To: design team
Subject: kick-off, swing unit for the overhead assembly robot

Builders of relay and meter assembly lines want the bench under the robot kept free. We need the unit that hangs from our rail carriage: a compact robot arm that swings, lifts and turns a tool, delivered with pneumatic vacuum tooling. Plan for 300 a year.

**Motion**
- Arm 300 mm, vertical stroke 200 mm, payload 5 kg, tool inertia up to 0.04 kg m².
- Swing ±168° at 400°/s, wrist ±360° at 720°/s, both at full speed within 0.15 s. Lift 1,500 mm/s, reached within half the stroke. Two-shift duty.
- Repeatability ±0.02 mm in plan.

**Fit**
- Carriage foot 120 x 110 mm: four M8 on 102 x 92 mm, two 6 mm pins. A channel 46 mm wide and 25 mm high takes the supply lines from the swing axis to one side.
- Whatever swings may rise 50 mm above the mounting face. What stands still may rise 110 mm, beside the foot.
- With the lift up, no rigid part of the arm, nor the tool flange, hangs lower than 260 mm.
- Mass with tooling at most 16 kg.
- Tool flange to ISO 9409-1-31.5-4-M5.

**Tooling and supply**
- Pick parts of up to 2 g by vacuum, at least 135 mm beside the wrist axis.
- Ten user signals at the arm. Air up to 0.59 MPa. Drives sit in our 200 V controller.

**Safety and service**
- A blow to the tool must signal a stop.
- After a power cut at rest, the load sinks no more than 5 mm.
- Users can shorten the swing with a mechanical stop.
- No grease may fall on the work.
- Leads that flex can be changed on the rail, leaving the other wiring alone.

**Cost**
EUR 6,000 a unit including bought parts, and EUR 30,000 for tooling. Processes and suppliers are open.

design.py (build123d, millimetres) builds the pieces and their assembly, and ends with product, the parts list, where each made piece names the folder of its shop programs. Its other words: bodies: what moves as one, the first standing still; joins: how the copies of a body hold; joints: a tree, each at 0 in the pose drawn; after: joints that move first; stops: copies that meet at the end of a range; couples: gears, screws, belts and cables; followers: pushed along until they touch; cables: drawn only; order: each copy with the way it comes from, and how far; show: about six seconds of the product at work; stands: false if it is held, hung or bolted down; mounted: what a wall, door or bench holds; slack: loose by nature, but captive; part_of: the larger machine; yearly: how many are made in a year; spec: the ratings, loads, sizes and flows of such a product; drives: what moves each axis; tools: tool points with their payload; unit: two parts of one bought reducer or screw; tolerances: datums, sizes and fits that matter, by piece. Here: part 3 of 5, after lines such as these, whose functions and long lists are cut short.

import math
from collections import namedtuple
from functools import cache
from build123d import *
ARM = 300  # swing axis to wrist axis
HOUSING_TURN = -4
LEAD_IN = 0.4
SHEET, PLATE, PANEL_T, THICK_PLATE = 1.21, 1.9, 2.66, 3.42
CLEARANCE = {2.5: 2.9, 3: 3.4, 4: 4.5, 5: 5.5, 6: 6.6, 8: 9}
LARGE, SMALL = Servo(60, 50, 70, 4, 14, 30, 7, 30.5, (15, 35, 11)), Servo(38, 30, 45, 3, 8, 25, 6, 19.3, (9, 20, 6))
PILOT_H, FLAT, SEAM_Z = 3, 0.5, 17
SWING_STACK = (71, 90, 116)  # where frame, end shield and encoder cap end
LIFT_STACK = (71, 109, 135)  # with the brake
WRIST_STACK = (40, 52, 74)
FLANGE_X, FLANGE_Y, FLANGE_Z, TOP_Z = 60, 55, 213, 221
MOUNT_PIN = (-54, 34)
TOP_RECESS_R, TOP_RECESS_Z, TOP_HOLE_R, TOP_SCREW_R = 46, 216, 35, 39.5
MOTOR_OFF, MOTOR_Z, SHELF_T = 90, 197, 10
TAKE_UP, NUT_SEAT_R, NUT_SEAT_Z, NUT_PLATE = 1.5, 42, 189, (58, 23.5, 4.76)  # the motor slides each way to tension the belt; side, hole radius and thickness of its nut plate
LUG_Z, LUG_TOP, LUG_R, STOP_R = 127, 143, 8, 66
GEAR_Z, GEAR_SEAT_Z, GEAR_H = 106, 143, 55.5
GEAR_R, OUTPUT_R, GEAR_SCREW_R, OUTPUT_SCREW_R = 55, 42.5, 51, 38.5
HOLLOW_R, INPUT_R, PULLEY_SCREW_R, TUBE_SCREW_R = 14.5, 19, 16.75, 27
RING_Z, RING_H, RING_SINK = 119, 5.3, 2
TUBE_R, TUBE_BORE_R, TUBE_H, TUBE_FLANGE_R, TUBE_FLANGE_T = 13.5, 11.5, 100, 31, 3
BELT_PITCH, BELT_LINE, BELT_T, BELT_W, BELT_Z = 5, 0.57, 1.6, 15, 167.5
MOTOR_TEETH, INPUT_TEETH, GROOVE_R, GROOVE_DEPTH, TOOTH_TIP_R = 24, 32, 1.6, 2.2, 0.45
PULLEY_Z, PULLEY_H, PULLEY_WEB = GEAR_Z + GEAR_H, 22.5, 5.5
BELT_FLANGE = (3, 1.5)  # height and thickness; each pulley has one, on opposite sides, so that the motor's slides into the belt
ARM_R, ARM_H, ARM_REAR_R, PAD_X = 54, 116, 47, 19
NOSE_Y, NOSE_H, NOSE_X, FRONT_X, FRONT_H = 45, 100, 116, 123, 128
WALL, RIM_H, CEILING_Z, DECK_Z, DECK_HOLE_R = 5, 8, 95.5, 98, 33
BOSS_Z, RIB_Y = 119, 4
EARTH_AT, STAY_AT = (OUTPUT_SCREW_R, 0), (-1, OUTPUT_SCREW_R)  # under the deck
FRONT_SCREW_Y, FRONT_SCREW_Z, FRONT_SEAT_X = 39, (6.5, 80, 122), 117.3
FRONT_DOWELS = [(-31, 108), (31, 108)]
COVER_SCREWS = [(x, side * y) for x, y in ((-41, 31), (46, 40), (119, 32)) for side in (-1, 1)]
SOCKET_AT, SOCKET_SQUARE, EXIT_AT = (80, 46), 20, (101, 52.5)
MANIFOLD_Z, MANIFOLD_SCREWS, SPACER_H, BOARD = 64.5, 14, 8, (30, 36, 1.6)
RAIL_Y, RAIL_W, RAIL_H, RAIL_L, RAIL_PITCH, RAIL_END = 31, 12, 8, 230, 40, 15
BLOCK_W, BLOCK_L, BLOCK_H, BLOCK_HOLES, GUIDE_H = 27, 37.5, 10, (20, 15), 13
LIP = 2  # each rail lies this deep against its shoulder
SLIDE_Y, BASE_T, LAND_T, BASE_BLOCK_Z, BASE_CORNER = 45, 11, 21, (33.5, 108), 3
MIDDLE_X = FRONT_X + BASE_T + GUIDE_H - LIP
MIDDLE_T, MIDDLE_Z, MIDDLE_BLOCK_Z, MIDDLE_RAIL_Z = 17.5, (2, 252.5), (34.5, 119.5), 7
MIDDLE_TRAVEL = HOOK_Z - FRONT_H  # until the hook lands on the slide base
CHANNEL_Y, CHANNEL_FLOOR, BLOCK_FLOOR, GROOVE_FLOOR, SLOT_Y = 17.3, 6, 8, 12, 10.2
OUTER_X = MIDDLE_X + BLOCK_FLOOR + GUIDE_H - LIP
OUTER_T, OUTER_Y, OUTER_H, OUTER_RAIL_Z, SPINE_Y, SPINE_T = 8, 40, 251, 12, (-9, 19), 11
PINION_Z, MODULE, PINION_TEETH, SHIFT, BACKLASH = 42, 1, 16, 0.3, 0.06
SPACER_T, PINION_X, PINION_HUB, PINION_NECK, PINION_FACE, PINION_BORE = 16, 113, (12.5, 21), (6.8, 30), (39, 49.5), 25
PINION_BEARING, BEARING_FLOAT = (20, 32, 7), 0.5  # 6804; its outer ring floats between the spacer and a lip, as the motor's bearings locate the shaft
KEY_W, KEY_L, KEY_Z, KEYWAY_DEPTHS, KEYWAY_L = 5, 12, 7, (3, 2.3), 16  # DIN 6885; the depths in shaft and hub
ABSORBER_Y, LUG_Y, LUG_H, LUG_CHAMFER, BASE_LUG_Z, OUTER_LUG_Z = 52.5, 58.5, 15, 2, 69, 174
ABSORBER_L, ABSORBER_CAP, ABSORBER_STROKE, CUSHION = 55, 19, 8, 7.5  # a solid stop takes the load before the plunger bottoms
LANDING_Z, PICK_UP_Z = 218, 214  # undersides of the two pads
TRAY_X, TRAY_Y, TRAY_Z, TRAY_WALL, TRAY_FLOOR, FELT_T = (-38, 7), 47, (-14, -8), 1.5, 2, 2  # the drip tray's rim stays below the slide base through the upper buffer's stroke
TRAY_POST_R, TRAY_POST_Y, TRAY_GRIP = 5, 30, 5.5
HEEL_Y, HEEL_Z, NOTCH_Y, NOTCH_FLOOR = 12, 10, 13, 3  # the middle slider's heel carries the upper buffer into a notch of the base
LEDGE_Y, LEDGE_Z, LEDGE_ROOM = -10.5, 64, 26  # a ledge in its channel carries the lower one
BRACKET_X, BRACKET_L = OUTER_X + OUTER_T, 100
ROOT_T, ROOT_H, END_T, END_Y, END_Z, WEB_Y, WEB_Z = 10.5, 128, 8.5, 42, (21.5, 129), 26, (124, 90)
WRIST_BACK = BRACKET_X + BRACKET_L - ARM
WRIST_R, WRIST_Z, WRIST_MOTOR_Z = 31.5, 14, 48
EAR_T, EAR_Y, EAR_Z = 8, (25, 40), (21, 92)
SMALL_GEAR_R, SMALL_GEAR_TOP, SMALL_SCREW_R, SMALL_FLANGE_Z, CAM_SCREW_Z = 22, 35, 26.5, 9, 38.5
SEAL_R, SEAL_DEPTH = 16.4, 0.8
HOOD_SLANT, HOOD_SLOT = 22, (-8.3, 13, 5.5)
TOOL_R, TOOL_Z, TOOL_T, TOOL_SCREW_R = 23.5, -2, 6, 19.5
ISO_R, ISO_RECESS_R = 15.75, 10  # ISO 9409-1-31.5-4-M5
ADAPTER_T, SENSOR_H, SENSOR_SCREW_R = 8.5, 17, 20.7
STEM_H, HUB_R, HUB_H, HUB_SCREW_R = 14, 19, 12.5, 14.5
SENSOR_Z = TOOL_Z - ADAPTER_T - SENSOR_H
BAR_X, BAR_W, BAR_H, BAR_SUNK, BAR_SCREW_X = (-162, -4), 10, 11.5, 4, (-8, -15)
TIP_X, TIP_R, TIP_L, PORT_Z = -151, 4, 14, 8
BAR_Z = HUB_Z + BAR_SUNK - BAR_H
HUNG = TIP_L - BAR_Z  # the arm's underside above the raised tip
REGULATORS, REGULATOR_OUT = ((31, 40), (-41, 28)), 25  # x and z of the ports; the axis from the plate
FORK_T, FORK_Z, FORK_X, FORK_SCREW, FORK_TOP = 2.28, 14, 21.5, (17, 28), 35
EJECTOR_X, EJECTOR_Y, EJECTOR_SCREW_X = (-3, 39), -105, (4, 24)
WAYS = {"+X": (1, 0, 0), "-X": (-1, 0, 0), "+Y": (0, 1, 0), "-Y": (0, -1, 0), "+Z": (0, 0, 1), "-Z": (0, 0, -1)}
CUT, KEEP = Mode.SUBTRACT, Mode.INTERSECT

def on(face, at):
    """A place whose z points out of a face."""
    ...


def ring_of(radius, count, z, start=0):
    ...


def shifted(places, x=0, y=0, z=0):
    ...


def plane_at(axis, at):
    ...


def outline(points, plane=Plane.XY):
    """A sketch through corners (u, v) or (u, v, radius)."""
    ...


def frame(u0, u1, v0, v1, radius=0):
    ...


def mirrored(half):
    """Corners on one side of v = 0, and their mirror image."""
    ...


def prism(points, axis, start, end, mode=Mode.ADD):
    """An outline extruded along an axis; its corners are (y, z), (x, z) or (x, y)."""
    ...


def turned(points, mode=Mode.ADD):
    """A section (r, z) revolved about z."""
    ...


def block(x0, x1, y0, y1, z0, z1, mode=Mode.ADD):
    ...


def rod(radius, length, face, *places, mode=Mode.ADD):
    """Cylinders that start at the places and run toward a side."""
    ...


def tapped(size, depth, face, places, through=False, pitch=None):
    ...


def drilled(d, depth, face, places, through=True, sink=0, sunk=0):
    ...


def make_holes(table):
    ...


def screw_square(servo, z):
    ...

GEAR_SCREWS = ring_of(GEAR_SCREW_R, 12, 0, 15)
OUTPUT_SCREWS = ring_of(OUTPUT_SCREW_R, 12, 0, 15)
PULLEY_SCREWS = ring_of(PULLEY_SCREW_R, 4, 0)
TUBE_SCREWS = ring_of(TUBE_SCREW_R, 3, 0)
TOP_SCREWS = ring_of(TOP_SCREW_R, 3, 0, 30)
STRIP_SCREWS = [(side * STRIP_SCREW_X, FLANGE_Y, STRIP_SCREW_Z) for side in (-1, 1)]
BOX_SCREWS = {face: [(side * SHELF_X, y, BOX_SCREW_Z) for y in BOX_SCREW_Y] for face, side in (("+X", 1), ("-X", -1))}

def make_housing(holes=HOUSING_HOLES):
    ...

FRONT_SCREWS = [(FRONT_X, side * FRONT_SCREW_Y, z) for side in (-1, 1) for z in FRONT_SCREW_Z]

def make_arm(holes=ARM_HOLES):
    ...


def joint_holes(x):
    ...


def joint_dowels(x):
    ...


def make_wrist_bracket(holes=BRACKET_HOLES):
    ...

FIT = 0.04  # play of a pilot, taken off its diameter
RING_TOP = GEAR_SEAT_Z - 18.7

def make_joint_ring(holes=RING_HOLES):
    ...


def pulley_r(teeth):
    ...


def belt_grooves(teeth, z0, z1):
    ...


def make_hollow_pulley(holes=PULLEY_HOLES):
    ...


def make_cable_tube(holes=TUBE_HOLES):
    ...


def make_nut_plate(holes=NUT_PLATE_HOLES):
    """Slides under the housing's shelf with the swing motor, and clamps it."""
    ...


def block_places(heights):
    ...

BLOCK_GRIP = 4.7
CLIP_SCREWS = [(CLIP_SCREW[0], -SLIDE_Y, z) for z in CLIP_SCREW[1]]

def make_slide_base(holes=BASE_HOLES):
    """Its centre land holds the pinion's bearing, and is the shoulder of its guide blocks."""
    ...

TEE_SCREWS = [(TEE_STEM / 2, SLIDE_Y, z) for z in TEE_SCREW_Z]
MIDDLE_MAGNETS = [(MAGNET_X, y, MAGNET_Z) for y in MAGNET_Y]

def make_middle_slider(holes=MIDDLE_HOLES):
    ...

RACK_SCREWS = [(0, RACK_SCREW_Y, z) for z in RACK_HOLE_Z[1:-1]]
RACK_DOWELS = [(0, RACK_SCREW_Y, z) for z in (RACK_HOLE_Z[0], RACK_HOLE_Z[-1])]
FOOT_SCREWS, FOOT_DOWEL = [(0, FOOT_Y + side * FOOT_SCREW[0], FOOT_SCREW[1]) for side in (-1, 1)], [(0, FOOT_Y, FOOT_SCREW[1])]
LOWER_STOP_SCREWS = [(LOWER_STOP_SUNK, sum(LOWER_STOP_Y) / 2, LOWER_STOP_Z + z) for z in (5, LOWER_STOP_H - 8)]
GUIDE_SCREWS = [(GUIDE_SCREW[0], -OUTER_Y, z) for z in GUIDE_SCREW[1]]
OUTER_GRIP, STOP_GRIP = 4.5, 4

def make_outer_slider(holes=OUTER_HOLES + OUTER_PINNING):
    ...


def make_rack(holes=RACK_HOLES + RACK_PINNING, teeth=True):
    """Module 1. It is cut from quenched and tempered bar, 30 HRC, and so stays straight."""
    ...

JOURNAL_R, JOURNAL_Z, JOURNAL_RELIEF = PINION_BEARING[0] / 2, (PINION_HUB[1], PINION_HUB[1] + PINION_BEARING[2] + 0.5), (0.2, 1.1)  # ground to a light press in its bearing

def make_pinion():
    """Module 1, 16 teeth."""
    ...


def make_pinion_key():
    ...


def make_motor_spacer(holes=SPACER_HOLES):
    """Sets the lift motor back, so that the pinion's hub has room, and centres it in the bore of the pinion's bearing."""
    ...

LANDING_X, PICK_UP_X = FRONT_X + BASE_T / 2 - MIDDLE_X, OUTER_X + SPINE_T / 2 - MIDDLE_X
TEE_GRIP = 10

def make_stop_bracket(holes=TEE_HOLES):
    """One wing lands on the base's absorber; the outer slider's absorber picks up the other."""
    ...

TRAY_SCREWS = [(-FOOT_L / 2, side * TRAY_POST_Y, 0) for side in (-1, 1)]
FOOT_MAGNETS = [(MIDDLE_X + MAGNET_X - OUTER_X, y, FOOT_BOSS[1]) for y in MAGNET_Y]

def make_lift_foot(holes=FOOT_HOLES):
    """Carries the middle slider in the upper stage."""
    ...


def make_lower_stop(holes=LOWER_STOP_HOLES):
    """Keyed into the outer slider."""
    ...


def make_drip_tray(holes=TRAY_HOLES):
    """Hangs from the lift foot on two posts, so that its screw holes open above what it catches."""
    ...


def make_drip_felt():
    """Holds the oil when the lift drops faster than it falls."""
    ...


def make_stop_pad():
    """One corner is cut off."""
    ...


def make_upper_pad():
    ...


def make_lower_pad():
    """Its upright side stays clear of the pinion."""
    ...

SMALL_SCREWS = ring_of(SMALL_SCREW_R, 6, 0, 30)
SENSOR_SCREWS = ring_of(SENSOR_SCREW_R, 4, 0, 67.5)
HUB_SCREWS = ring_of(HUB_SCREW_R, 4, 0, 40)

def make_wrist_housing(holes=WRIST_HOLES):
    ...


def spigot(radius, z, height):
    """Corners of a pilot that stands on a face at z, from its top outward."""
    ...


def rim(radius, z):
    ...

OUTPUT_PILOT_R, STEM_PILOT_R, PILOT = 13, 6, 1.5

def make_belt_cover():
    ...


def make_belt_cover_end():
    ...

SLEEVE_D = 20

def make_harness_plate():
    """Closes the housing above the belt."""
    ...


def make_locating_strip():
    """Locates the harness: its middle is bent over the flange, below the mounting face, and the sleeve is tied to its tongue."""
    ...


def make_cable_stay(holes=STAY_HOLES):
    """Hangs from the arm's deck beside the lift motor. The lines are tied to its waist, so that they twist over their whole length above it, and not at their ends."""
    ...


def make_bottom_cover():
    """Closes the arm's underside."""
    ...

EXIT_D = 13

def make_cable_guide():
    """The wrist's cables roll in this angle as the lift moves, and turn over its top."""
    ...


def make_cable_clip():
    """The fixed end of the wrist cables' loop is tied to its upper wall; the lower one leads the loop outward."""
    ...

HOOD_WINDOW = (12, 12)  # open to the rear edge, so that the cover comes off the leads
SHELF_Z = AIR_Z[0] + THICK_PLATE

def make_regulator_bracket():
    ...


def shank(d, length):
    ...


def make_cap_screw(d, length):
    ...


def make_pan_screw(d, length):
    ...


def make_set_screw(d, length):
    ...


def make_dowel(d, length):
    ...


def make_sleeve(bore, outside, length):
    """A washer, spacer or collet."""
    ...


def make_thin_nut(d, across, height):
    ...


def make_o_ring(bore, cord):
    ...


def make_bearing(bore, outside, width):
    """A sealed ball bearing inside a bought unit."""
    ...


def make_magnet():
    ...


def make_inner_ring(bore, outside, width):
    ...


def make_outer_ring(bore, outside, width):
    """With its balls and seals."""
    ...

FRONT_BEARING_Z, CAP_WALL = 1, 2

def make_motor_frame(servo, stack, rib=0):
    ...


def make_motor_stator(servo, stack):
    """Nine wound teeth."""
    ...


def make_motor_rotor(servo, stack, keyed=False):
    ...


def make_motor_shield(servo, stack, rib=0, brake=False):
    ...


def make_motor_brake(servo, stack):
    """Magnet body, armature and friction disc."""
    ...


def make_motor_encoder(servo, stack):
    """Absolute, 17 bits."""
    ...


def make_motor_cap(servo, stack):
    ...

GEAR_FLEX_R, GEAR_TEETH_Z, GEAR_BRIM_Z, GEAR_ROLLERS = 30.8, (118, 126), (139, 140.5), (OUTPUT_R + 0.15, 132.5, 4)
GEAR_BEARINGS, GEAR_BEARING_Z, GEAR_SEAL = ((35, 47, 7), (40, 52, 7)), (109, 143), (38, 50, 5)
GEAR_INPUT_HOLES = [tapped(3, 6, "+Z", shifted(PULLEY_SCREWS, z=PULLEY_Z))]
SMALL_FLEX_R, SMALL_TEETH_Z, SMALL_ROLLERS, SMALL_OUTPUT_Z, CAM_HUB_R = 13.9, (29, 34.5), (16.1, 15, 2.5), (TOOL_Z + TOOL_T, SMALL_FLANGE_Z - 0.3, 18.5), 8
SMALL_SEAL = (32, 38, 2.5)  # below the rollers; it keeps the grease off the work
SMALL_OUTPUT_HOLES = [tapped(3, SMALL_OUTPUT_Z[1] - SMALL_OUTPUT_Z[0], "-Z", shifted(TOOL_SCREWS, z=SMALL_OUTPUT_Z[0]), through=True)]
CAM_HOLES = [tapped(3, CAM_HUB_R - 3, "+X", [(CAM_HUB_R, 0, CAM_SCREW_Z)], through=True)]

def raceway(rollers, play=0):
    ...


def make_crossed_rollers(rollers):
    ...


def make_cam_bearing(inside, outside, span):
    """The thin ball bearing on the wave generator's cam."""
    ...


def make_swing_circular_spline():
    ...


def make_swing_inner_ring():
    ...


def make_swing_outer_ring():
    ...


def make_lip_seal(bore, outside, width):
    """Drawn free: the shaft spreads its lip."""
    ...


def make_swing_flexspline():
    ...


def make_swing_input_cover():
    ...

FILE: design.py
def make_swing_wave_generator():
    (lower, upper), (z0, z1), r = GEAR_BEARINGS, GEAR_BEARING_Z, INPUT_R - FIT / 2
    with BuildPart() as shaft:
        turned([(HOLLOW_R, z0), (lower[0] / 2, z0), (lower[0] / 2, z0 + 7), (INPUT_R, z0 + 7), (INPUT_R, GEAR_TEETH_Z[0]), (23, GEAR_TEETH_Z[0]), (23, GEAR_TEETH_Z[1]), (21, GEAR_TEETH_Z[1]), (21, z1), (upper[0] / 2, z1),
                (upper[0] / 2, z1 + 7), (r, z1 + 7), (r, PULLEY_Z - LEAD_IN), (r - LEAD_IN, PULLEY_Z), (HOLLOW_R, PULLEY_Z)])
        make_holes(GEAR_INPUT_HOLES)
    return shaft.part


def make_wrist_circular_spline():
    r, bore = SMALL_GEAR_R - FIT / 2, SMALL_ROLLERS[0] + 0.1
    with BuildPart() as case:
        turned([(bore, SMALL_FLANGE_Z), (WRIST_R - 1.3, SMALL_FLANGE_Z), (WRIST_R - 1, SMALL_FLANGE_Z + 0.3), (WRIST_R - 1, WRIST_Z), (r, WRIST_Z), (r, SMALL_GEAR_TOP - LEAD_IN), (r - LEAD_IN, SMALL_GEAR_TOP), (SMALL_FLEX_R + 0.2, SMALL_GEAR_TOP),
                (SMALL_FLEX_R + 0.2, SMALL_TEETH_Z[0] - 1), (bore, SMALL_TEETH_Z[0] - 1)])
        turned(raceway(SMALL_ROLLERS), CUT)
        rod(SMALL_SEAL[1] / 2, SMALL_SEAL[2], "+Z", (0, 0, SMALL_FLANGE_Z), mode=CUT)
        rod(CLEARANCE[3] / 2, WRIST_Z - SMALL_FLANGE_Z, "+Z", *shifted(SMALL_SCREWS, z=SMALL_FLANGE_Z), mode=CUT)
    return case.part


def make_wrist_output():
    low, shoulder, top = SMALL_OUTPUT_Z
    with BuildPart() as hub:
        turned([(0, low + 2), (OUTPUT_PILOT_R, low + 2), (OUTPUT_PILOT_R, low), (SMALL_GEAR_R + 0.5, low), (SMALL_GEAR_R + 0.5, shoulder), (SMALL_ROLLERS[0] - 0.1, shoulder), (SMALL_ROLLERS[0] - 0.1, top), (0, top)])
        turned(raceway(SMALL_ROLLERS, 0.02), CUT)
        make_holes(SMALL_OUTPUT_HOLES)
    return hub.part


def make_wrist_flexspline():
    low = SMALL_OUTPUT_Z[2]
    with BuildPart() as cup:
        turned([(0, low), (SMALL_FLEX_R, low, 1), (SMALL_FLEX_R, SMALL_GEAR_TOP), (SMALL_FLEX_R - 0.4, SMALL_GEAR_TOP), (SMALL_FLEX_R - 0.4, low + 0.6, 0.5), (9, low + 0.6), (9, low + 3), (0, low + 3)])
    return cup.part


def make_wrist_wave_generator():
    (z0, z1), bore = SMALL_TEETH_Z, SMALL.shaft / 2
    with BuildPart() as cam:
        turned([(bore, z0 - 3), (CAM_HUB_R, z0 - 3), (CAM_HUB_R, z0), (9.5, z0), (9.5, z1), (CAM_HUB_R, z1), (CAM_HUB_R, CAM_SCREW_Z + 3.5), (bore + LEAD_IN, CAM_SCREW_Z + 3.5), (bore, CAM_SCREW_Z + 3.1)])
        make_holes(CAM_HOLES)
    return cam.part


PULLEY_SET_Z, MOTOR_HUB_R = BELT_Z + BELT_W + 6, 13
MOTOR_PULLEY_HOLES = [tapped(4, MOTOR_HUB_R - 6, "+X", [(MOTOR_HUB_R, 0, PULLEY_SET_Z)], through=True)]


def make_motor_pulley():
    r, bore, low, high = pulley_r(MOTOR_TEETH), LARGE.shaft / 2, BELT_Z - 0.5, BELT_Z + BELT_W + 0.5
    brim, top = r + BELT_FLANGE[0], high + BELT_FLANGE[1]
    with BuildPart() as pulley:
        turned([(bore, low), (r - LEAD_IN, low), (r, low + LEAD_IN), (r, high), (brim, high), (brim, top), (MOTOR_HUB_R, top), (MOTOR_HUB_R, PULLEY_SET_Z + 4), (bore + LEAD_IN, PULLEY_SET_Z + 4), (bore, PULLEY_SET_Z + 3.6)])
        belt_grooves(MOTOR_TEETH, low, high)
        make_holes(MOTOR_PULLEY_HOLES)
    return pulley.part


def make_belt():
    """Its back; the teeth lie in the pulleys' grooves."""
    big, small = pulley_r(INPUT_TEETH), pulley_r(MOTOR_TEETH)
    sine = (big - small) / MOTOR_OFF
    cosine = math.sqrt(1 - sine**2)
    with BuildPart() as belt:
        with BuildSketch(Plane.XY.offset(BELT_Z)):
            for out, mode in ((BELT_T, Mode.ADD), (0.01, CUT)):
                a, b = big + out, small + out
                corners = [(side * r * cosine, y - r * sine) for side, r, y in ((1, a, 0), (-1, a, 0), (-1, b, -MOTOR_OFF), (1, b, -MOTOR_OFF))]
                with BuildLine():
                    ThreePointArc(corners[0], (0, a), corners[1])
                    Line(*corners[1:3])
                    ThreePointArc(corners[2], (0, -MOTOR_OFF - b), corners[3])
                    Line(corners[3], corners[0])
                make_face(mode=mode)
        extrude(amount=BELT_W)
    return belt.part


# ---------------------------------------------------------------- guides and absorbers

RAIL_GROOVE, RAIL_GRIP, END_CAP = 5.6, 3.5, 6
BLOCK_THREADS = [tapped(3, 3.8, "-X", [(0, u * BLOCK_HOLES[0] / 2, v * BLOCK_HOLES[1] / 2) for u in (-1, 1) for v in (-1, 1)])]


def rail_section(x, play):
    """The rail with its two ball tracks; x is its underside."""
    y, track = RAIL_W / 2 + play, x - RAIL_GROOVE
    return mirrored([(x, y), (track + 1.1 - play, y), (track, y - 1.1 + play), (track - 1.1 + play, y), (x - RAIL_H - play, y)])


def make_rail():
    with BuildPart() as rail:
        prism(rail_section(0, 0), "Z", 0, RAIL_L)
        make_holes([drilled(3.5, RAIL_H, "-X", [(-RAIL_H, 0, z) for z in range(RAIL_END, RAIL_L, RAIL_PITCH)], sink=6, sunk=RAIL_H - RAIL_GRIP)])
    return rail.part


def make_guide_block():
    half = BLOCK_L / 2 - END_CAP
    with BuildPart() as carriage:
        prism(frame(0, BLOCK_H, -BLOCK_W / 2, BLOCK_W / 2, 0.4), "Z", -half, half)
        prism(rail_section(GUIDE_H, 0.03), "Z", -half, half, CUT)
        for side in (-1, 1):
            block(3, 3.7, side * (BLOCK_W / 2 - 0.4), side * BLOCK_W / 2, -half, half, CUT)  # parts the reference edge from the side
        make_holes(BLOCK_THREADS)
    return carriage.part


def make_block_cap():
    """Turns the balls round, and carries the wiper."""
    with BuildPart() as cap:
        prism(frame(0.4, BLOCK_H - 0.2, -BLOCK_W / 2 + 0.3, BLOCK_W / 2 - 0.3, 1), "Z", 0, END_CAP)
        prism(rail_section(GUIDE_H, 0.1), "Z", 0, END_CAP, CUT)
        rod(0.7, 1.5, "+Y", (4, -BLOCK_W / 2, END_CAP / 2), (4, BLOCK_W / 2 - 1.5, END_CAP / 2), mode=CUT)  # oil holes
    return cap.part


PLUNGER_R, PLUNGER_IN, BUMPER = 1.45, 8, (3.4, 9)


def make_absorber():
    """Its top is at z = 0."""
    with BuildPart() as body:
        turned([(PLUNGER_R, 0), *shank(8, ABSORBER_L), (0, -PLUNGER_IN - ABSORBER_STROKE - 1), (PLUNGER_R, -PLUNGER_IN - ABSORBER_STROKE - 1)])
        with Locations((0, 0, -ABSORBER_L)), PolarLocations(4, 4):
            Box(3, 8, 6, mode=CUT)  # square for a spanner
    return body.part


def make_plunger():
    (r, h), top = BUMPER, ABSORBER_CAP
    with BuildPart() as plunger:
        turned([(0, -PLUNGER_IN), (PLUNGER_R, -PLUNGER_IN), (PLUNGER_R, top - h), (r, top - h), (r, top, 0.8), (0, top)])
    return plunger.part


# ---------------------------------------------------------------- air parts

VALVE_PITCH, MANIFOLD, PORT_X = 7.5, (21, 16, 20.5), (-6.5, -15.5)  # depth, half width, half height
STATIONS = [VALVE_PITCH * (k - 1.5) for k in range(4)]
MANIFOLD_HOLES = [tapped(3, 6.5, "+X", [(0, 0, side * MANIFOLD_SCREWS) for side in (-1, 1)])]
MANIFOLD_PORTS = [(x, MANIFOLD[1], z) for z in STATIONS for x in PORT_X]
LIVE_PORTS, PORT_L = (0, 7), 7


def make_manifold():
    depth, y, z = MANIFOLD
    with BuildPart() as base:
        prism(frame(-depth, 0, -z, z, 0.8), "Y", -y, y)
        rod(3.5, PORT_L - 2.5, "+Y", *MANIFOLD_PORTS)
        rod(2.7, PORT_L, "+Y", *MANIFOLD_PORTS)
        rod(3.5, 1.2, "-Y", *shifted(MANIFOLD_PORTS, y=PORT_L))  # release rings
        rod(4.5, PORT_L, "-Y", (PORT_X[0] - 4, -y, -12))
        rod(2, PORT_L + 4, "-Y", *shifted(MANIFOLD_PORTS, y=PORT_L), mode=CUT)
        rod(3, PORT_L + 4, "+Y", (PORT_X[0] - 4, -y - PORT_L, -12), mode=CUT)
        make_holes(MANIFOLD_HOLES)
    return base.part


def make_valve():
    half = VALVE_PITCH / 2 - 0.2
    with BuildPart() as valve:
        prism([(0, MANIFOLD[1] - 1), (-20, MANIFOLD[1] - 1, 1), (-20, -10), (-22, -10), (-22, -34, 1), (-3, -34, 1), (-3, -16), (0, -16)], "Z", -half, half)
        rod(1.4, 1, "-Y", (-6, MANIFOLD[1] - 1, 0), (-15, MANIFOLD[1] - 1, 0), mode=CUT)
        rod(1.2, 0.8, "-X", (-20, 8, 0), (-20, -4, 0))
    return valve.part


def make_port_plug():
    with BuildPart() as plug:
        turned([(0, -PORT_L - 2), (2.01, -PORT_L - 2), (2.01, 4), (2.9, 4), (2.9, 19, 0.5), (1.2, 19), (1.2, 12), (0, 12)])
    return plug.part


BODY_R, PORT_REACH, NECK_R, KNOB_R, KNOB_Z, NUT_H = 11, 24, 10, 12.5, (23, 47), 6
GAUGE_R, GAUGE_Y, DIAL_R, DIAL_SUNK = 16, (-14, -26), 13.3, 4


def make_regulator():
    with BuildPart() as body:
        turned([(0, -19), (9, -19, 1), (9, -13), (BODY_R, -13), (BODY_R, 9), (BODY_R + 1.5, 9), (BODY_R + 1.5, FORK_Z), (NECK_R, FORK_Z), (NECK_R, KNOB_Z[0]), (5, KNOB_Z[0]), (5, KNOB_Z[1] - 5), (0, KNOB_Z[1] - 5)])
        prism(frame(-6.5, 6.5, -6.5, 6.5, 2.5), "X", -PORT_REACH, PORT_REACH)
        rod(6, -GAUGE_Y[0], "-Y", (0, 0, 0))
        rod(3, 2 * PORT_REACH, "+X", (-PORT_REACH, 0, 0), mode=CUT)
    return body.part


def make_regulator_knob():
    low, high = KNOB_Z
    with BuildPart() as knob:
        turned([(5, low), (KNOB_R, low), (KNOB_R, low + 7), (KNOB_R - 0.4, high - 1.2), (KNOB_R - 1.6, high), (0, high), (0, high - 5), (5, high - 5)])
        with Locations((0, 0, low + 7)), PolarLocations(KNOB_R + 1.1, 14):
            Cylinder(2.2, high, align=(Align.CENTER, Align.CENTER, Align.MIN), mode=CUT)
    return knob.part


def make_gauge():
    """Its back is at z = 0."""
    h = GAUGE_Y[0] - GAUGE_Y[1]
    with BuildPart() as case:
        turned([(0, 0), (GAUGE_R, 0, 2), (GAUGE_R, h, 1.2), (DIAL_R, h), (DIAL_R, h - DIAL_SUNK), (0, h - DIAL_SUNK)])
    return case.part


def make_gauge_dial():
    with BuildPart() as dial:
        rod(DIAL_R, 0.6, "+Z", (0, 0, 0))
        with Locations((0, 0, 0.6)):
            with PolarLocations(DIAL_R - 2.2, 11, -45, 270, endpoint=True):
                Box(2.6, 0.5, 0.5, mode=CUT)
            with PolarLocations(DIAL_R - 1.6, 10, -31.5, 243, endpoint=True):
                Box(1.4, 0.35, 0.5, mode=CUT)
    return dial.part


def make_gauge_needle():
    with BuildPart() as needle:
        prism(mirrored([(-4.5, 0.9), (11, 0.25)]), "Z", 0.5, 1)
        rod(1.9, 1.4, "+Z", (0, 0, 0))
    return needle.part


def make_disc(radius, thickness):
    with BuildPart() as disc:
        rod(radius, thickness, "+Z", (0, 0, 0))
    return disc.part


def make_supply_fitting():
    """A plug-in reducer; its stem, below z = 0, goes into the regulator."""
    with BuildPart() as fitting:
        turned([(1.5, -8), (3.01, -8), (3.01, 5), (5.5, 6.5), (5.5, 21, 1), (2, 21), (2, 9), (1.5, 9)])
    return fitting.part


EJECTOR_HALF, EJECTOR_H, SILENCER = 7, 18, (6.5, 50, 7.5)  # radius, length, height of its axis
EJECTOR_PORT_X, EJECTOR_PORT_Z, SWITCH_Z = (10, 30), 9, 10
EJECTOR_HOLES = [tapped(3, 6, "-Z", [(x, 0, 0) for x in EJECTOR_SCREW_X])]


def make_ejector():
    x0, x1 = EJECTOR_X
    with BuildPart() as body:
        prism(frame(-EJECTOR_HALF, EJECTOR_HALF, 0, EJECTOR_H, 1), "X", x0, x1)
        block(16.6, 17.4, -EJECTOR_HALF, 0.6 - EJECTOR_HALF, 0, EJECTOR_H, CUT)
        rod(2.3, 1, "+Y", (27.5, -EJECTOR_HALF, 9), mode=CUT)
        rod(1.5, 0.8, "-Y", (27.5, 1 - EJECTOR_HALF, 9), (9, -EJECTOR_HALF, 6))  # setting screw and lamp of the vacuum switch
        rod(5, 3, "+Y", *[(x, EJECTOR_HALF, EJECTOR_PORT_Z) for x in EJECTOR_PORT_X])
        rod(4, 7, "+X", (x1, 0, SWITCH_Z))
        rod(3, EJECTOR_HALF + 3, "+Y", *[(x, 0, EJECTOR_PORT_Z) for x in EJECTOR_PORT_X], mode=CUT)
        rod(1.2, EJECTOR_PORT_X[1] - x0, "+X", (x0, 0, EJECTOR_PORT_Z), mode=CUT)
        make_holes(EJECTOR_HOLES)
    return body.part


def make_silencer():
    r, length, _ = SILENCER
    with BuildPart() as silencer:
        turned([(3, 0), (r, 0), (r, 9), (r - 1, 9), (r - 1, 16), (r, 16), (r, length, 1), (0, length), (0, length - 3), (3, length - 3)])
    return silencer.part


def make_switch_plug():
    """M8, three poles; it starts at z = 0 with its nut."""
    with BuildPart() as plug:
        turned([(4, 0), (4.8, 0), (4.8, 8), (4, 8), (4, 9), (4.8, 9), (4.8, 19), (3.8, 35), (0, 35), (0, 4), (4, 4)])
        for k in range(4):
            turned(frame(3.4, 6, 23 + 3 * k, 24 + 3 * k), CUT)
    return plug.part


def make_tube_union():
    """The 6 mm tube enters from below; both tubes butt against its middle, and its collets grip them."""
    with BuildPart() as union:
        turned([(2.9, -11), (4.6, -11, 1), (4.6, -3), (3.6, -2), (3.6, 2), (4.6, 3), (4.6, 11, 1), (1.9, 11), (1.9, 2), (1.25, 2), (1.25, -2), (2.9, -2)])
    return union.part


ELBOW_Z, ELBOW_L = 5.5, 11


def make_elbow():
    """An M3 push-in elbow for 4 mm tube; the tube leaves along +x."""
    with BuildPart() as elbow:
        with BuildSketch():
            RegularPolygon(2.75, 6, major_radius=False)
        extrude(amount=2)
        turned([(0, ELBOW_Z + 3), (3, ELBOW_Z + 3, 1.5), (3, 2), (1.5, 2), *shank(3, 3)])
        rod(3.3, ELBOW_L - 2, "+X", (2, 0, ELBOW_Z))
        rod(0.5, ELBOW_Z + 3, "+Z", (0, 0, -3), mode=CUT)
        rod(0.5, 4, "+X", (0, 0, ELBOW_Z), mode=CUT)
        rod(2, ELBOW_L - 4, "+X", (4, 0, ELBOW_Z), mode=CUT)
    return elbow.part


STEM_NECK = (17, 5)
PORT_LUG = (HUB_R + 2, 25.5, 3.5, (-5.5, 3))  # inner and outer radius, half width and span: the air port hangs outside the stem, which can twist and tilt past it
SENSOR_PORT = (0, -PORT_LUG[1], -2.5)
SENSOR_HOLES = [tapped(3, 3.5, "-Y", [SENSOR_PORT], through=True)]
STEM_HOLES = [tapped(4, 8, "-Z", shifted(HUB_SCREWS, z=-STEM_H))]


def make_collision_sensor():
    """Air holds its stem centred; its underside is at z = 0."""
    with BuildPart() as body:
        turned([(0, SENSOR_H + PILOT), *spigot(ISO_RECESS_R, SENSOR_H, PILOT), *rim(TOOL_R, SENSOR_H)[:-1], (TOOL_R - LEAD_IN, 0), (STEM_NECK[0] - 0.3, 0), (STEM_NECK[0] - 0.3, -STEM_NECK[1]), (0, -STEM_NECK[1])])
        inner, outer, half, span = PORT_LUG
        prism(frame(-half, half, -outer, -inner, 0.8), "Z", *span)
        rod(CLEARANCE[3] / 2, SENSOR_H, "+Z", *SENSOR_SCREWS, mode=CUT)
        make_holes(SENSOR_HOLES)
    return body.part


def make_sensor_stem():
    top = -STEM_NECK[1]
    with BuildPart() as stem:
        turned([(0, top), (HUB_R - LEAD_IN, top), (HUB_R, top - LEAD_IN), (HUB_R, -STEM_H), (STEM_PILOT_R, -STEM_H), (STEM_PILOT_R, PILOT + 0.5 - STEM_H), (0, PILOT + 0.5 - STEM_H)])
        rod(3.1, STEM_H, "-Z", *SENSOR_SCREWS, mode=CUT)
        make_holes(STEM_HOLES)
    return stem.part


# ---------------------------------------------------------------- connectors, grommets and ties

SOCKET_FLANGE, SOCKET_THREAD_R, HOOD_OUT, CLAMP_X = (26, 2.5), 9, 21, (28, 36)


def make_socket():
    """Its flange lies on z = 0."""
    side, t = SOCKET_FLANGE
    with BuildPart() as receptacle:
        prism(frame(-side / 2, side / 2, -side / 2, side / 2, 2), "Z", 0, t)
        rod(8.3, 8, "-Z", (0, 0, 0))
        rod(SOCKET_THREAD_R, 8, "+Z", (0, 0, t))
        rod(CLEARANCE[2.5] / 2, t, "+Z", *ring_of(SOCKET_SQUARE / math.sqrt(2), 4, 0, 45), mode=CUT)
        rod(0.7, 5, "-Z", *ring_of(5.8, 12, t + 8), *ring_of(3, 6, t + 8), (0, 0, t + 8), mode=CUT)
    return receptacle.part


def make_elbow_plug():
    t, r = SOCKET_FLANGE[1], 12
    with BuildPart() as hood:
        section = [(-r, 0), (-r, r, r - 0.5), (CLAMP_X[0] - 3, r, 3), (CLAMP_X[0], r - 3), (CLAMP_X[0], 4.5), (CLAMP_X[0] - 8, 4.5), (CLAMP_X[0] - 8, 0)]
        revolve(outline(section, plane_at("Z", HOOD_OUT)), Axis((0, 0, HOOD_OUT), (1, 0, 0)))
        rod(11, HOOD_OUT - t - 3, "+Z", (0, 0, t + 3))
        rod(SOCKET_THREAD_R, 5, "+Z", (0, 0, t + 3), mode=CUT)
    return hood.part


def make_plug_clamp():
    with BuildPart() as clamp:
        prism([(-12, -3, 2), (-12, 3, 2), (-6, 3), (-4, 7, 2), (4, 7, 2), (6, 3), (12, 3, 2), (12, -3, 2), (6, -3), (4, -7, 2), (-4, -7, 2), (-6, -3)], "X", *CLAMP_X)
        rod(4.5, CLAMP_X[1], "+X", (0, 0, 0), mode=CUT)
        rod(2.4, 1.8, "+Z", *[(sum(CLAMP_X) / 2, side * 9, 3) for side in (-1, 1)])
    return clamp.part


def make_grommet(hole, bore, sheet):
    """The sheet lies from z = 0 up."""
    r, lip = hole / 2, 0.9
    with BuildPart() as grommet:
        turned([(bore / 2, -1.2), (r + 0.1, -1.2), (r + lip, 0), (r, 0), (r, sheet), (r + 1.5, sheet), (r + 1.5, sheet + 1.5, 1), (bore / 2, sheet + 1.5)])
    return grommet.part

def make_square_grommet():
    """Slit toward the bracket, which shuts it in its notch."""
    w, h = (size / 2 for size in HOOD_WINDOW)
    with BuildPart() as grommet:
        prism(frame(-w, w, -h, h, 1), "Z", 0, SHEET)
        prism(frame(-w, w + 1, -h - 1, h + 1, 1), "Z", -1, 0)
        prism(frame(-w, w + 3, -h - 1.5, h + 1.5, 1), "Z", SHEET, SHEET + 3)
        prism(frame(-2.7, 2.7, -5.2, 5.2, 2.5), "Z", -2, 5, CUT)
        block(-w, 0, -0.1, 0.1, -2, 5, CUT)
    return grommet.part


def make_plug(columns, rows, pitch, length):
    """A keyed crimp housing with its latch; the wires enter at z = 0."""
    w, h = columns * pitch / 2 + 1, rows * pitch / 2 + 1
    with BuildPart() as plug:
        prism(frame(-w, w, -h, h, 0.6), "Z", 0, 0.55 * length)
        prism(frame(-w + 0.6, w - 0.6, -h + 0.6, h - 0.6, 0.5), "Z", 0.55 * length, length)
        prism([(h - 0.7, 0.3 * length), (h + 2.4, 0.3 * length), (h + 2.4, 0.55 * length), (h - 0.7, 0.9 * length)], "X", -1.8, 1.8)
        block(w - 0.7, w + 0.3, -0.6, 0.6, 0.5 * length, length)
        with Locations((0, 0, length)), GridLocations(pitch, pitch, columns, rows):
            Box(0.6 * pitch, 0.6 * pitch, 8, mode=CUT)
    return plug.part


POWER_POLES, ENCODER_POLES, SWITCH_POLES, PAIR_PLUG, PAIR_L = (2, 2, 3), (3, 2, 2.5), (3, 1, 2.5), 14, 22  # columns, rows and pitch; lengths of an in-line plug, and of the mated pair


def make_line_socket(columns, rows, pitch):
    """Takes an in-line plug, and lies as it does when they are mated."""
    w, h, plug = columns * pitch / 2 + 1.8, rows * pitch / 2 + 1.8, make_plug(columns, rows, pitch, PAIR_PLUG)
    with BuildPart() as shroud:
        prism(frame(-w, w, -h, h, 0.8), "Z", 0.55 * PAIR_PLUG, PAIR_L)
        add(plug, mode=CUT)
    return shroud.part


LUG_T, LOCK_WASHER_T, LUG_REACH = 0.8, 0.6, 15


def make_ring_lug():
    """For M4; its barrel points along +x."""
    with BuildPart() as lug:
        rod(4, LUG_T, "+Z", (0, 0, 0))
        block(0, 8, -1.8, 1.8, 0, LUG_T)
        rod(1.9, LUG_REACH - 7, "+X", (7, 0, 1.5))
        rod(1.25, LUG_REACH - 8, "+X", (8, 0, 1.5), mode=CUT)
        rod(2.15, LUG_T, "+Z", (0, 0, 0), mode=CUT)
    return lug.part


def make_bar_tie():
    """Round the pickup bar and its tube."""
    y = BAR_W / 2
    with BuildPart() as tie:
        prism([(y + 0.9, -0.9, 1), (y + 0.9, BAR_H + 0.9, 1), (-y - 0.9, BAR_H + 0.9, 1), (-y - 5.4, 5, 2.5), (-y - 3, -0.9, 1)], "X", -1.25, 1.25)
        prism([(y, 0), (y, BAR_H), (-y, BAR_H), (-y - 4.5, 5, 1.8), (-y - 2.4, 0)], "X", -1.25, 1.25, CUT)
        block(-2.2, 2.2, -y - 7.5, -y - 3.6, -1.5, 3)
    return tie.part


# ---------------------------------------------------------------- places

ARM_AT = Pos(0, 0, HUNG)
HOUSING_AT = ARM_AT * Rot(0, 0, HOUSING_TURN)
BASE_AT, MIDDLE_AT, OUTER_AT, BRACKET_AT, WRIST_AT = (Pos(x, 0, HUNG) for x in (FRONT_X, MIDDLE_X, OUTER_X, BRACKET_X, ARM))
SWING_MOTOR_AT = HOUSING_AT * Pos(0, -MOTOR_OFF, MOTOR_Z)
LIFT_MOTOR_X = FRONT_X - SPACER_T
LIFT_MOTOR_AT = ARM_AT * Plane((LIFT_MOTOR_X, 0, PINION_Z), x_dir=(0, 0, -1), z_dir=(-1, 0, 0)).location
PINION_AT = ARM_AT * Plane((PINION_X, 0, PINION_Z), x_dir=(0, 1, 0), z_dir=(1, 0, 0)).location
WRIST_MOTOR_AT = WRIST_AT * Pos(0, 0, WRIST_MOTOR_Z)
REAR_AT, PANEL_AT, AIR_AT = ARM_AT * Pos(-ARM_R, 0, 0), ARM_AT * Pos(0, -NOSE_Y, 0), ARM_AT * Pos(0, -ARM_R, 0)
MANIFOLD_AT = REAR_AT * Pos(-SHEET, 0, MANIFOLD_Z)
BOARD_AT = REAR_AT * Plane((SPACER_H, 0, MANIFOLD_Z), x_dir=(0, 1, 0), z_dir=(1, 0, 0)).location
EARTH_PLACE = ARM_AT * Plane((*EARTH_AT, DECK_Z), x_dir=(-1, 0, 0), z_dir=(0, 0, -1)).location
STAYS_AT = [ARM_AT * Rot(0, 0, turn) * Pos(*STAY_AT, DECK_Z) for turn in (0, 180)]
FACING = Rot(90, 0, 0)  # z toward -y, y up
SOCKET_PLACE = PANEL_AT * Pos(SOCKET_AT[0], -PANEL_T, SOCKET_AT[1]) * FACING
FORKS_AT = [AIR_AT * Pos(x, -THICK_PLATE, z) for x, z in REGULATORS]
REGULATORS_AT = [at * Pos(0, -REGULATOR_OUT, 0) for at in FORKS_AT]
REGULATOR_Y = -ARM_R - THICK_PLATE - REGULATOR_OUT
GAUGES_AT = [at * Pos(0, GAUGE_Y[0], 0) * FACING for at in REGULATORS_AT]
DIAL_Z = GAUGE_Y[0] - GAUGE_Y[1] - DIAL_SUNK
EJECTOR_AT = ARM_AT * Pos(0, EJECTOR_Y, SHELF_Z)
SILENCER_AT = EJECTOR_AT * on("-X", (EJECTOR_X[0], 0, SILENCER[2]))
SUPPLY_AT = REGULATORS_AT[1] * on("-X", (-PORT_REACH - 2.5, 0, 0))
BAR_AT, SENSOR_AT = WRIST_AT * Pos(0, 0, BAR_Z), WRIST_AT * Pos(0, 0, SENSOR_Z)
ELBOWS_AT = [SENSOR_AT * Pos(*SENSOR_PORT) * FACING, BAR_AT * Pos(TIP_X, -BAR_W / 2, PORT_Z) * FACING]
BLOCKS_AT = [at * Pos(0, y, z) for at, heights in ((BASE_AT * Pos(BASE_T, 0, 0), BASE_BLOCK_Z), (MIDDLE_AT * Pos(BLOCK_FLOOR, 0, 0), MIDDLE_BLOCK_Z)) for y, z in block_places(heights)]
RAILS_AT = [at * Pos(LIP, side * RAIL_Y, z) for at, z in ((MIDDLE_AT, MIDDLE_RAIL_Z), (OUTER_AT, OUTER_RAIL_Z)) for side in (-1, 1)]
ABSORBERS_AT = [BASE_AT * Pos(BASE_T / 2, ABSORBER_Y, LANDING_Z - MIDDLE_TRAVEL - ABSORBER_CAP + CUSHION), OUTER_AT * Pos(SPINE_T / 2, ABSORBER_Y, PICK_UP_Z - ABSORBER_CAP + CUSHION)]
PADS_AT = [MIDDLE_AT * Pos(*p) for p in ((LANDING_X, ABSORBER_Y, LANDING_Z), (PICK_UP_X, ABSORBER_Y, PICK_UP_Z))]


def at_all(origin, face, places, **shift):
    return [origin * on(face, p) for p in shifted(places, **shift)]


def at_sides(origin, sides, out):
    """Places on opposite faces, each this far off its face."""
    return [origin * on(face, p) * Pos(0, 0, out) for face, places in sides.items() for p in places]


def along(start, end):
    return ARM_AT * Plane(start, z_dir=Vector(end) - Vector(start)).location


# Its plugs: wire entry, mating face, columns, rows, pitch, colour
PLUGS = {
    "Swing power plug": ((-69, -160, 43), (-88, -168, 42), 2, 2, 4.2, "#e6d8b4"),
    "Swing encoder plug": ((-44, -167, 33), (-36, -170, 47), 3, 2, 2.5, "#eeeae0"),
    "User plug": ((-119, -150, 6), (-137, -155, 1), 7, 2, 2.5, "#eeeae0"),
    "Lift power plug": ((-87, -140, 17), (-81, -158, 2), 4, 1, 3.81, "#b8283c"),
    "Lift encoder plug": ((-119, -126, 16), (-114, -144, 6), 3, 2, 2.5, "#202022"),
    "Wrist power plug": ((-65, -146, 16), (-54, -160, 3), 4, 1, 3.81, "#24449c"),
    "Wrist encoder plug": ((-104, -144, 7), (-95, -160, -7), 3, 2, 2.5, "#202022"),
    "Valve plug": ((-88, -146, -12), (-92, -160, -24), 4, 2, 2.5, "#202022"),
    "Stop plug": ((-86, -128, -11), (-92, -134, -28), 2, 1, 2.5, "#c8203c"),
}
PLUGS_AT = {name: along(*plug[:2]) for name, plug in PLUGS.items()}


def harness_plug(name):
    start, end, *poles, _ = PLUGS[name]
    return make_plug(*poles, round(math.dist(start, end)))


def pair(at, toward, latch):
    """The place of an in-line pair: where the plug's wires enter, and the ways in which it and its latch point."""
    return Plane(at, x_dir=Vector(latch).cross(Vector(toward)), z_dir=toward)


def under_hood(z):
    slant = Rot(0, 0, HOOD_SLANT)
    return pair((Pos(ARM, 0, z) * slant * Pos(3, -26, 0)).position, (slant * Pos(-1, 0, 0)).position, WAYS["+Z"])


# The lift motor and the wrist's flexing leads unplug just above the bottom cover, and the wrist motor under its own
POWER_PAIRS = [*[pair((48, side * 34.5, 22), WAYS["-X"], WAYS["-Z"]) for side in (1, -1)], under_hood(115)]
ENCODER_PAIRS = [*[pair((48, side * 22.5, 11.5), WAYS["-X"], WAYS["-Z"]) for side in (1, -1)], under_hood(102)]
SWITCH_PAIR = pair((105, -102, 2), (0.85, 0.25, -0.45), WAYS["-Y"])
UNIONS = [((90, -93, 9), (112, -88, 9)), ((90, -93, -4), (112, -88, -4)), ((-78, -68, 41), (-100, -70, 43))]
MARKER = ((207, -54.5, 3.5), (221, -53.5, 7.5))
BAR_TIE_X = -56

if __name__ == "__main__":
    grommet, collet, thin_collet = make_grommet(EXIT_D, EXIT_D - 2, SHEET), make_sleeve(6, 11, 2.5), make_sleeve(4, 7, 2)
    rail, guide_block, block_cap = make_rail(), make_guide_block(), make_block_cap()
    absorber, plunger, pad, lock_nut = make_absorber(), make_plunger(), make_stop_pad(), make_thin_nut(8, 13, 4)
    large_bearing, small_bearing = make_bearing(*LARGE.bearing), make_bearing(*SMALL.bearing)
    valve, port_plug, elbow, union = make_valve(), make_port_plug(), make_elbow(), make_tube_union()
    regulator, knob, fork, panel_nut = make_regulator(), make_regulator_knob(), make_regulator_bracket(), make_thin_nut(2 * NECK_R, 23, NUT_H)
    gauge, dial, needle, glass = make_gauge(), make_gauge_dial(), make_gauge_needle(), make_disc(DIAL_R, 0.8)
    washer, spacer, magnet, stay = make_sleeve(3.2, 9, 0.8), make_sleeve(3.2, 6, SPACER_H), make_magnet(), make_cable_stay()
    power_plug, encoder_plug = make_plug(*POWER_POLES, PAIR_PLUG), make_plug(*ENCODER_POLES, PAIR_PLUG)
    power_socket, encoder_socket = make_line_socket(*POWER_POLES), make_line_socket(*ENCODER_POLES)
    assembly = Compound(children=[
        HOUSING_AT * make_housing(),  # Housing-1
        HOUSING_AT * Pos(*MOUNT_PIN, TOP_Z - 7) * make_dowel(6, 14),  # Mount pin-1
        HOUSING_AT * Pos(0, 0, RING_Z) * make_joint_ring(),  # Joint ring-1
        HOUSING_AT * make_belt_cover(),  # Belt cover-1
        HOUSING_AT * make_belt_cover_end(),  # Belt cover end-1
        HOUSING_AT * Pos(0, 0, TOP_RECESS_Z) * make_harness_plate(),  # Harness plate-1
        HOUSING_AT * Pos(0, FLANGE_Y, 0) * make_locating_strip(),  # Locating strip-1
        HOUSING_AT * Pos(0, 0, TOP_RECESS_Z) * make_grommet(SLEEVE_D + 4, SLEEVE_D - 0.6, PLATE),  # Harness grommet-1
        HOUSING_AT * make_belt(),  # Belt-1
        HOUSING_AT * make_swing_outer_ring(),  # Swing outer ring-1
        HOUSING_AT * make_crossed_rollers(GEAR_ROLLERS),  # Swing rollers-1
        HOUSING_AT * make_swing_flexspline(),  # Swing flexspline-1
        HOUSING_AT * make_swing_input_cover(),  # Swing input cover-1
        HOUSING_AT * Pos(0, 0, GEAR_BEARING_Z[1]) * make_bearing(*GEAR_BEARINGS[1]),  # Swing upper bearing-1
        HOUSING_AT * Pos(0, 0, GEAR_BEARING_Z[1] + 8) * make_lip_seal(*GEAR_SEAL),  # Swing input seal-1
        HOUSING_AT * Pos(0, 0, RING_TOP + 0.5) * make_lip_seal(2 * OUTPUT_R, 2 * OUTPUT_R + 6.6, 2.5),  # Swing output seal-1
        ARM_AT * make_swing_circular_spline(),  # Swing circular spline-1
        ARM_AT * make_swing_inner_ring(),  # Swing inner ring-1
        ARM_AT * Pos(0, 0, GEAR_BEARING_Z[0]) * make_bearing(*GEAR_BEARINGS[0]),  # Swing lower bearing-1
        ARM_AT * make_swing_wave_generator(),  # Swing wave generator-1
        ARM_AT * make_cam_bearing(23, GEAR_FLEX_R - 0.65, GEAR_TEETH_Z),  # Swing cam bearing-1
        ARM_AT * Pos(0, 0, PULLEY_Z) * make_hollow_pulley(),  # Hollow pulley-1
        ARM_AT * Pos(0, 0, GEAR_Z) * make_cable_tube(),  # Cable tube-1
        SWING_MOTOR_AT * make_motor_frame(LARGE, SWING_STACK, rib=3),  # Swing motor frame-1
        SWING_MOTOR_AT * make_motor_stator(LARGE, SWING_STACK),  # Swing motor stator-1
        SWING_MOTOR_AT * make_motor_shield(LARGE, SWING_STACK, rib=3),  # Swing motor shield-1
        SWING_MOTOR_AT * make_motor_encoder(LARGE, SWING_STACK),  # Swing motor encoder-1
        SWING_MOTOR_AT * make_motor_cap(LARGE, SWING_STACK),  # Swing motor cap-1
        *[SWING_MOTOR_AT * Pos(0, 0, z) * large_bearing for z in (FRONT_BEARING_Z, SWING_STACK[0])],  # Swing motor bearing
        SWING_MOTOR_AT * make_motor_rotor(LARGE, SWING_STACK),  # Swing motor rotor-1
        HOUSING_AT * Pos(0, -MOTOR_OFF, 0) * make_motor_pulley(),  # Motor pulley-1
        HOUSING_AT * on("+X", (LARGE.shaft / 2 - FLAT + 6, -MOTOR_OFF, PULLEY_SET_Z)) * make_set_screw(4, 6),  # Pulley set screw, thread lock-1
        HOUSING_AT * Pos(0, -MOTOR_OFF, NUT_SEAT_Z) * make_nut_plate(),  # Nut plate-1
        *[at * make_cap_screw(4, 20) for at in at_all(SWING_MOTOR_AT, "+Z", screw_square(LARGE, LARGE.flange))],  # Swing motor screw
        *[at * make_cap_screw(4, 30) for at in at_all(HOUSING_AT, "-Z", GEAR_SCREWS, z=RING_Z + RING_SINK)],  # Reducer screw
        *[at * make_cap_screw(3, 10) for at in at_all(ARM_AT, "+Z", PULLEY_SCREWS, z=PULLEY_Z + PULLEY_WEB)],  # Pulley screw, thread lock
        *[at * make_cap_screw(3, 8) for at in at_all(ARM_AT, "-Z", TUBE_SCREWS, z=GEAR_Z - TUBE_FLANGE_T)],  # Tube screw
        *[at * make_cap_screw(4, 16) for at in at_all(ARM_AT, "-Z", OUTPUT_SCREWS, z=DECK_Z)],  # Output screw
        *[at * make_pan_screw(3, 6) for at in at_sides(HOUSING_AT, BOX_SCREWS, SHEET)],  # Belt cover screw
        *[at * make_pan_screw(3, 6) for at in at_all(HOUSING_AT, "+Z", TOP_SCREWS, z=TOP_RECESS_Z + PLATE)],  # Harness plate screw
        *[at * make_cap_screw(5, 8) for at in at_all(HOUSING_AT, "+Y", STRIP_SCREWS, y=SHEET)],  # Strip screw
        HOUSING_AT * on("-Z", (0, -STOP_R, LUG_Z)) * make_cap_screw(6, 10),  # Stop screw-1
        ARM_AT * Pos(STOP_R, 0, BOSS_Z) * make_cap_screw(6, 10),  # Stop screw-2
        ARM_AT * make_arm(),  # Arm-1
        EARTH_PLACE * make_sleeve(4.3, 8, LOCK_WASHER_T),  # Earth washer-1
        EARTH_PLACE * Pos(0, 0, LOCK_WASHER_T) * make_ring_lug(),  # Earth lug-1
        EARTH_PLACE * Pos(0, 0, LOCK_WASHER_T + LUG_T) * make_cap_screw(4, 8),  # Earth screw-1
        *[at * stay for at in STAYS_AT],  # Cable stay
        *[at * on("-Z", (0, 0, -PLATE)) * make_cap_screw(3, 8) for at in STAYS_AT],  # Stay screw
        ARM_AT * make_bottom_cover(),  # Bottom cover-1
        *[at * make_pan_screw(3, 6) for at in at_all(ARM_AT, "-Z", [(x, y, -SHEET) for x, y in COVER_SCREWS])],  # Bottom cover screw, thread lock
        BASE_AT * make_slide_base(),  # Slide base-1
        *[at * make_cap_screw(5, 16) for at in at_all(ARM_AT, "-X", FRONT_SCREWS, x=FRONT_SEAT_X - FRONT_X)],  # Base screw
        *[at * make_dowel(4, 12) for at in at_all(BASE_AT, "+X", [(-5, y, z) for y, z in FRONT_DOWELS])],  # Base dowel
        LIFT_MOTOR_AT * Pos(0, 0, -SPACER_T) * make_motor_spacer(),  # Motor spacer-1
        LIFT_MOTOR_AT * make_motor_frame(LARGE, LIFT_STACK),  # Lift motor frame-1
        LIFT_MOTOR_AT * make_motor_stator(LARGE, LIFT_STACK),  # Lift motor stator-1
        LIFT_MOTOR_AT * make_motor_shield(LARGE, LIFT_STACK, brake=True),  # Lift motor shield-1
        LIFT_MOTOR_AT * make_motor_brake(LARGE, LIFT_STACK),  # Lift motor brake-1
        LIFT_MOTOR_AT * make_motor_encoder(LARGE, LIFT_STACK),  # Lift motor encoder-1
        LIFT_MOTOR_AT * make_motor_cap(LARGE, LIFT_STACK),  # Lift motor cap-1
        *[LIFT_MOTOR_AT * Pos(0, 0, z) * large_bearing for z in (FRONT_BEARING_Z, LIFT_STACK[0])],  # Lift motor bearing
        LIFT_MOTOR_AT * Rot(0, 0, -90) * make_motor_rotor(LARGE, LIFT_STACK, keyed=True),  # Lift motor rotor-1
        *[at * make_cap_screw(4, 30) for at in at_all(LIFT_MOTOR_AT, "+Z", screw_square(LARGE, LARGE.flange))],  # Lift motor screw
        PINION_AT * make_pinion(),  # Pinion-1
        PINION_AT * Pos(0, 0, KEY_Z) * make_pinion_key(),  # Pinion key-1
        *[PINION_AT * Rot(0, 0, turn) * on("+X", (LARGE.shaft / 2 + proud + 4, 0, KEY_Z)) * make_set_screw(4, 4) for turn, proud in ((0, KEY_W - KEYWAY_DEPTHS[0]), (90, 0))],  # Pinion set screw, thread lock
        PINION_AT * Pos(0, 0, JOURNAL_Z[0]) * make_inner_ring(*PINION_BEARING),  # Pinion bearing inner ring-1
        PINION_AT * Pos(0, 0, JOURNAL_Z[0]) * make_outer_ring(*PINION_BEARING),  # Pinion bearing outer ring-1
        *[at * guide_block for at in BLOCKS_AT],  # Guide block
        *[at * Pos(0, 0, z) * block_cap for at in BLOCKS_AT for z in (-BLOCK_L / 2, BLOCK_L / 2 - END_CAP)],  # Block cap
        *[at * make_cap_screw(3, 8) for block_at in BLOCKS_AT for at in at_all(block_at, "-X", BLOCK_THREADS[0].places, x=-BLOCK_GRIP)],  # Block screw
        *[at * rail for at in RAILS_AT],  # Rail
        *[at * on("-X", (-RAIL_GRIP, 0, z)) * make_cap_screw(3, 8) for at in RAILS_AT for z in range(RAIL_END, RAIL_L, RAIL_PITCH)],  # Rail screw
        *[at * absorber for at in ABSORBERS_AT],  # Absorber
        *[at * Pos(0, 0, -pressed) * plunger for at, pressed in zip(ABSORBERS_AT, (0, CUSHION))],  # Absorber plunger
        BASE_AT * Pos(BASE_T / 2, ABSORBER_Y, BASE_LUG_Z + LUG_H) * lock_nut,  # Absorber nut-1
        OUTER_AT * Pos(SPINE_T / 2, ABSORBER_Y, OUTER_LUG_Z + LUG_H) * lock_nut,  # Absorber nut-2
        MIDDLE_AT * make_middle_slider(),  # Middle slider-1
        MIDDLE_AT * Pos(0, SLIDE_Y, 0) * make_stop_bracket(),  # Stop bracket-1
        *[at * make_cap_screw(3, 16) for at in at_all(MIDDLE_AT, "+Y", TEE_SCREWS, y=TEE_GRIP)],  # Stop bracket screw
        MIDDLE_AT * Pos((NOTCH_FLOOR + FRONT_X - MIDDLE_X) / 2, 0, HEEL_Z) * make_upper_pad(),  # Upper pad-1
        MIDDLE_AT * Pos(CHANNEL_FLOOR, LEDGE_Y, LEDGE_Z) * make_lower_pad(),  # Lower pad-1
        *[at * magnet for at in at_all(MIDDLE_AT, "+Z", MIDDLE_MAGNETS) + at_all(OUTER_AT, "-Z", FOOT_MAGNETS)],  # Magnet
        *[at * pad for at in PADS_AT],  # Stop pad
        OUTER_AT * make_outer_slider(),  # Outer slider-1
        OUTER_AT * make_rack(),  # Rack-1
        *[at * make_cap_screw(3, 10) for at in at_all(OUTER_AT, "+X", RACK_SCREWS, x=OUTER_GRIP)],  # Rack screw
        *[at * make_dowel(3, 10) for at in at_all(OUTER_AT, "+X", RACK_DOWELS, x=-5)],  # Rack dowel
        OUTER_AT * make_lift_foot(),  # Lift foot-1
        OUTER_AT * make_lower_stop(),  # Lower stop-1
        OUTER_AT * make_drip_tray(),  # Drip tray-1
        OUTER_AT * Pos(0, 0, TRAY_Z[0] + TRAY_FLOOR) * make_drip_felt(),  # Drip felt-1
        *[at * make_cap_screw(3, 10) for at in at_all(OUTER_AT, "-Z", TRAY_SCREWS, z=-TRAY_GRIP)],  # Tray screw
        OUTER_AT * on("+X", *shifted(FOOT_DOWEL, x=-5)) * make_dowel(5, 10),  # Foot dowel-1
        *[OUTER_AT * on("+X", (STOP_GRIP, y, z)) * make_cap_screw(4, 12) for _, y, z in LOWER_STOP_SCREWS + FOOT_SCREWS],  # Slider screw
        BASE_AT * Pos(0, -SLIDE_Y, 0) * make_cable_clip(),  # Cable clip-1
        *[at * make_pan_screw(3, 6) for at in at_all(BASE_AT, "-Y", CLIP_SCREWS, y=-SHEET)],  # Clip screw, thread lock
        OUTER_AT * Pos(0, -OUTER_Y, 0) * make_cable_guide(),  # Cable guide-1
        *[at * make_pan_screw(3, 6) for at in at_all(OUTER_AT, "-Y", GUIDE_SCREWS, y=-SHEET)],  # Guide screw, thread lock
        BRACKET_AT * make_wrist_bracket(),  # Wrist bracket-1
        *[at * make_cap_screw(4, 16) for at in at_all(BRACKET_AT, "+X", joint_holes(ROOT_T))],  # Bracket screw
        *[at * make_dowel(4, 12) for at in at_all(BRACKET_AT, "+X", joint_dowels(-5.5) + joint_dowels(BRACKET_L - 7.5))],  # Bracket dowel
        WRIST_AT * make_wrist_housing(),  # Wrist housing-1
        *[at * make_cap_screw(4, 16) for at in at_all(WRIST_AT, "+X", joint_holes(WRIST_BACK + EAR_T))],  # Wrist screw
        WRIST_AT * Pos(0, 0, WRIST_MOTOR_Z - SEAL_DEPTH / 2) * make_o_ring(SMALL.pilot, 1),  # Wrist O-ring-1
        WRIST_MOTOR_AT * make_motor_frame(SMALL, WRIST_STACK),  # Wrist motor frame-1
        WRIST_MOTOR_AT * make_motor_stator(SMALL, WRIST_STACK),  # Wrist motor stator-1
        WRIST_MOTOR_AT * make_motor_shield(SMALL, WRIST_STACK),  # Wrist motor shield-1
        WRIST_MOTOR_AT * make_motor_encoder(SMALL, WRIST_STACK),  # Wrist motor encoder-1
        WRIST_MOTOR_AT * make_motor_cap(SMALL, WRIST_STACK),  # Wrist motor cap-1
        *[WRIST_MOTOR_AT * Pos(0, 0, z) * small_bearing for z in (FRONT_BEARING_Z, WRIST_STACK[0])],  # Wrist motor bearing
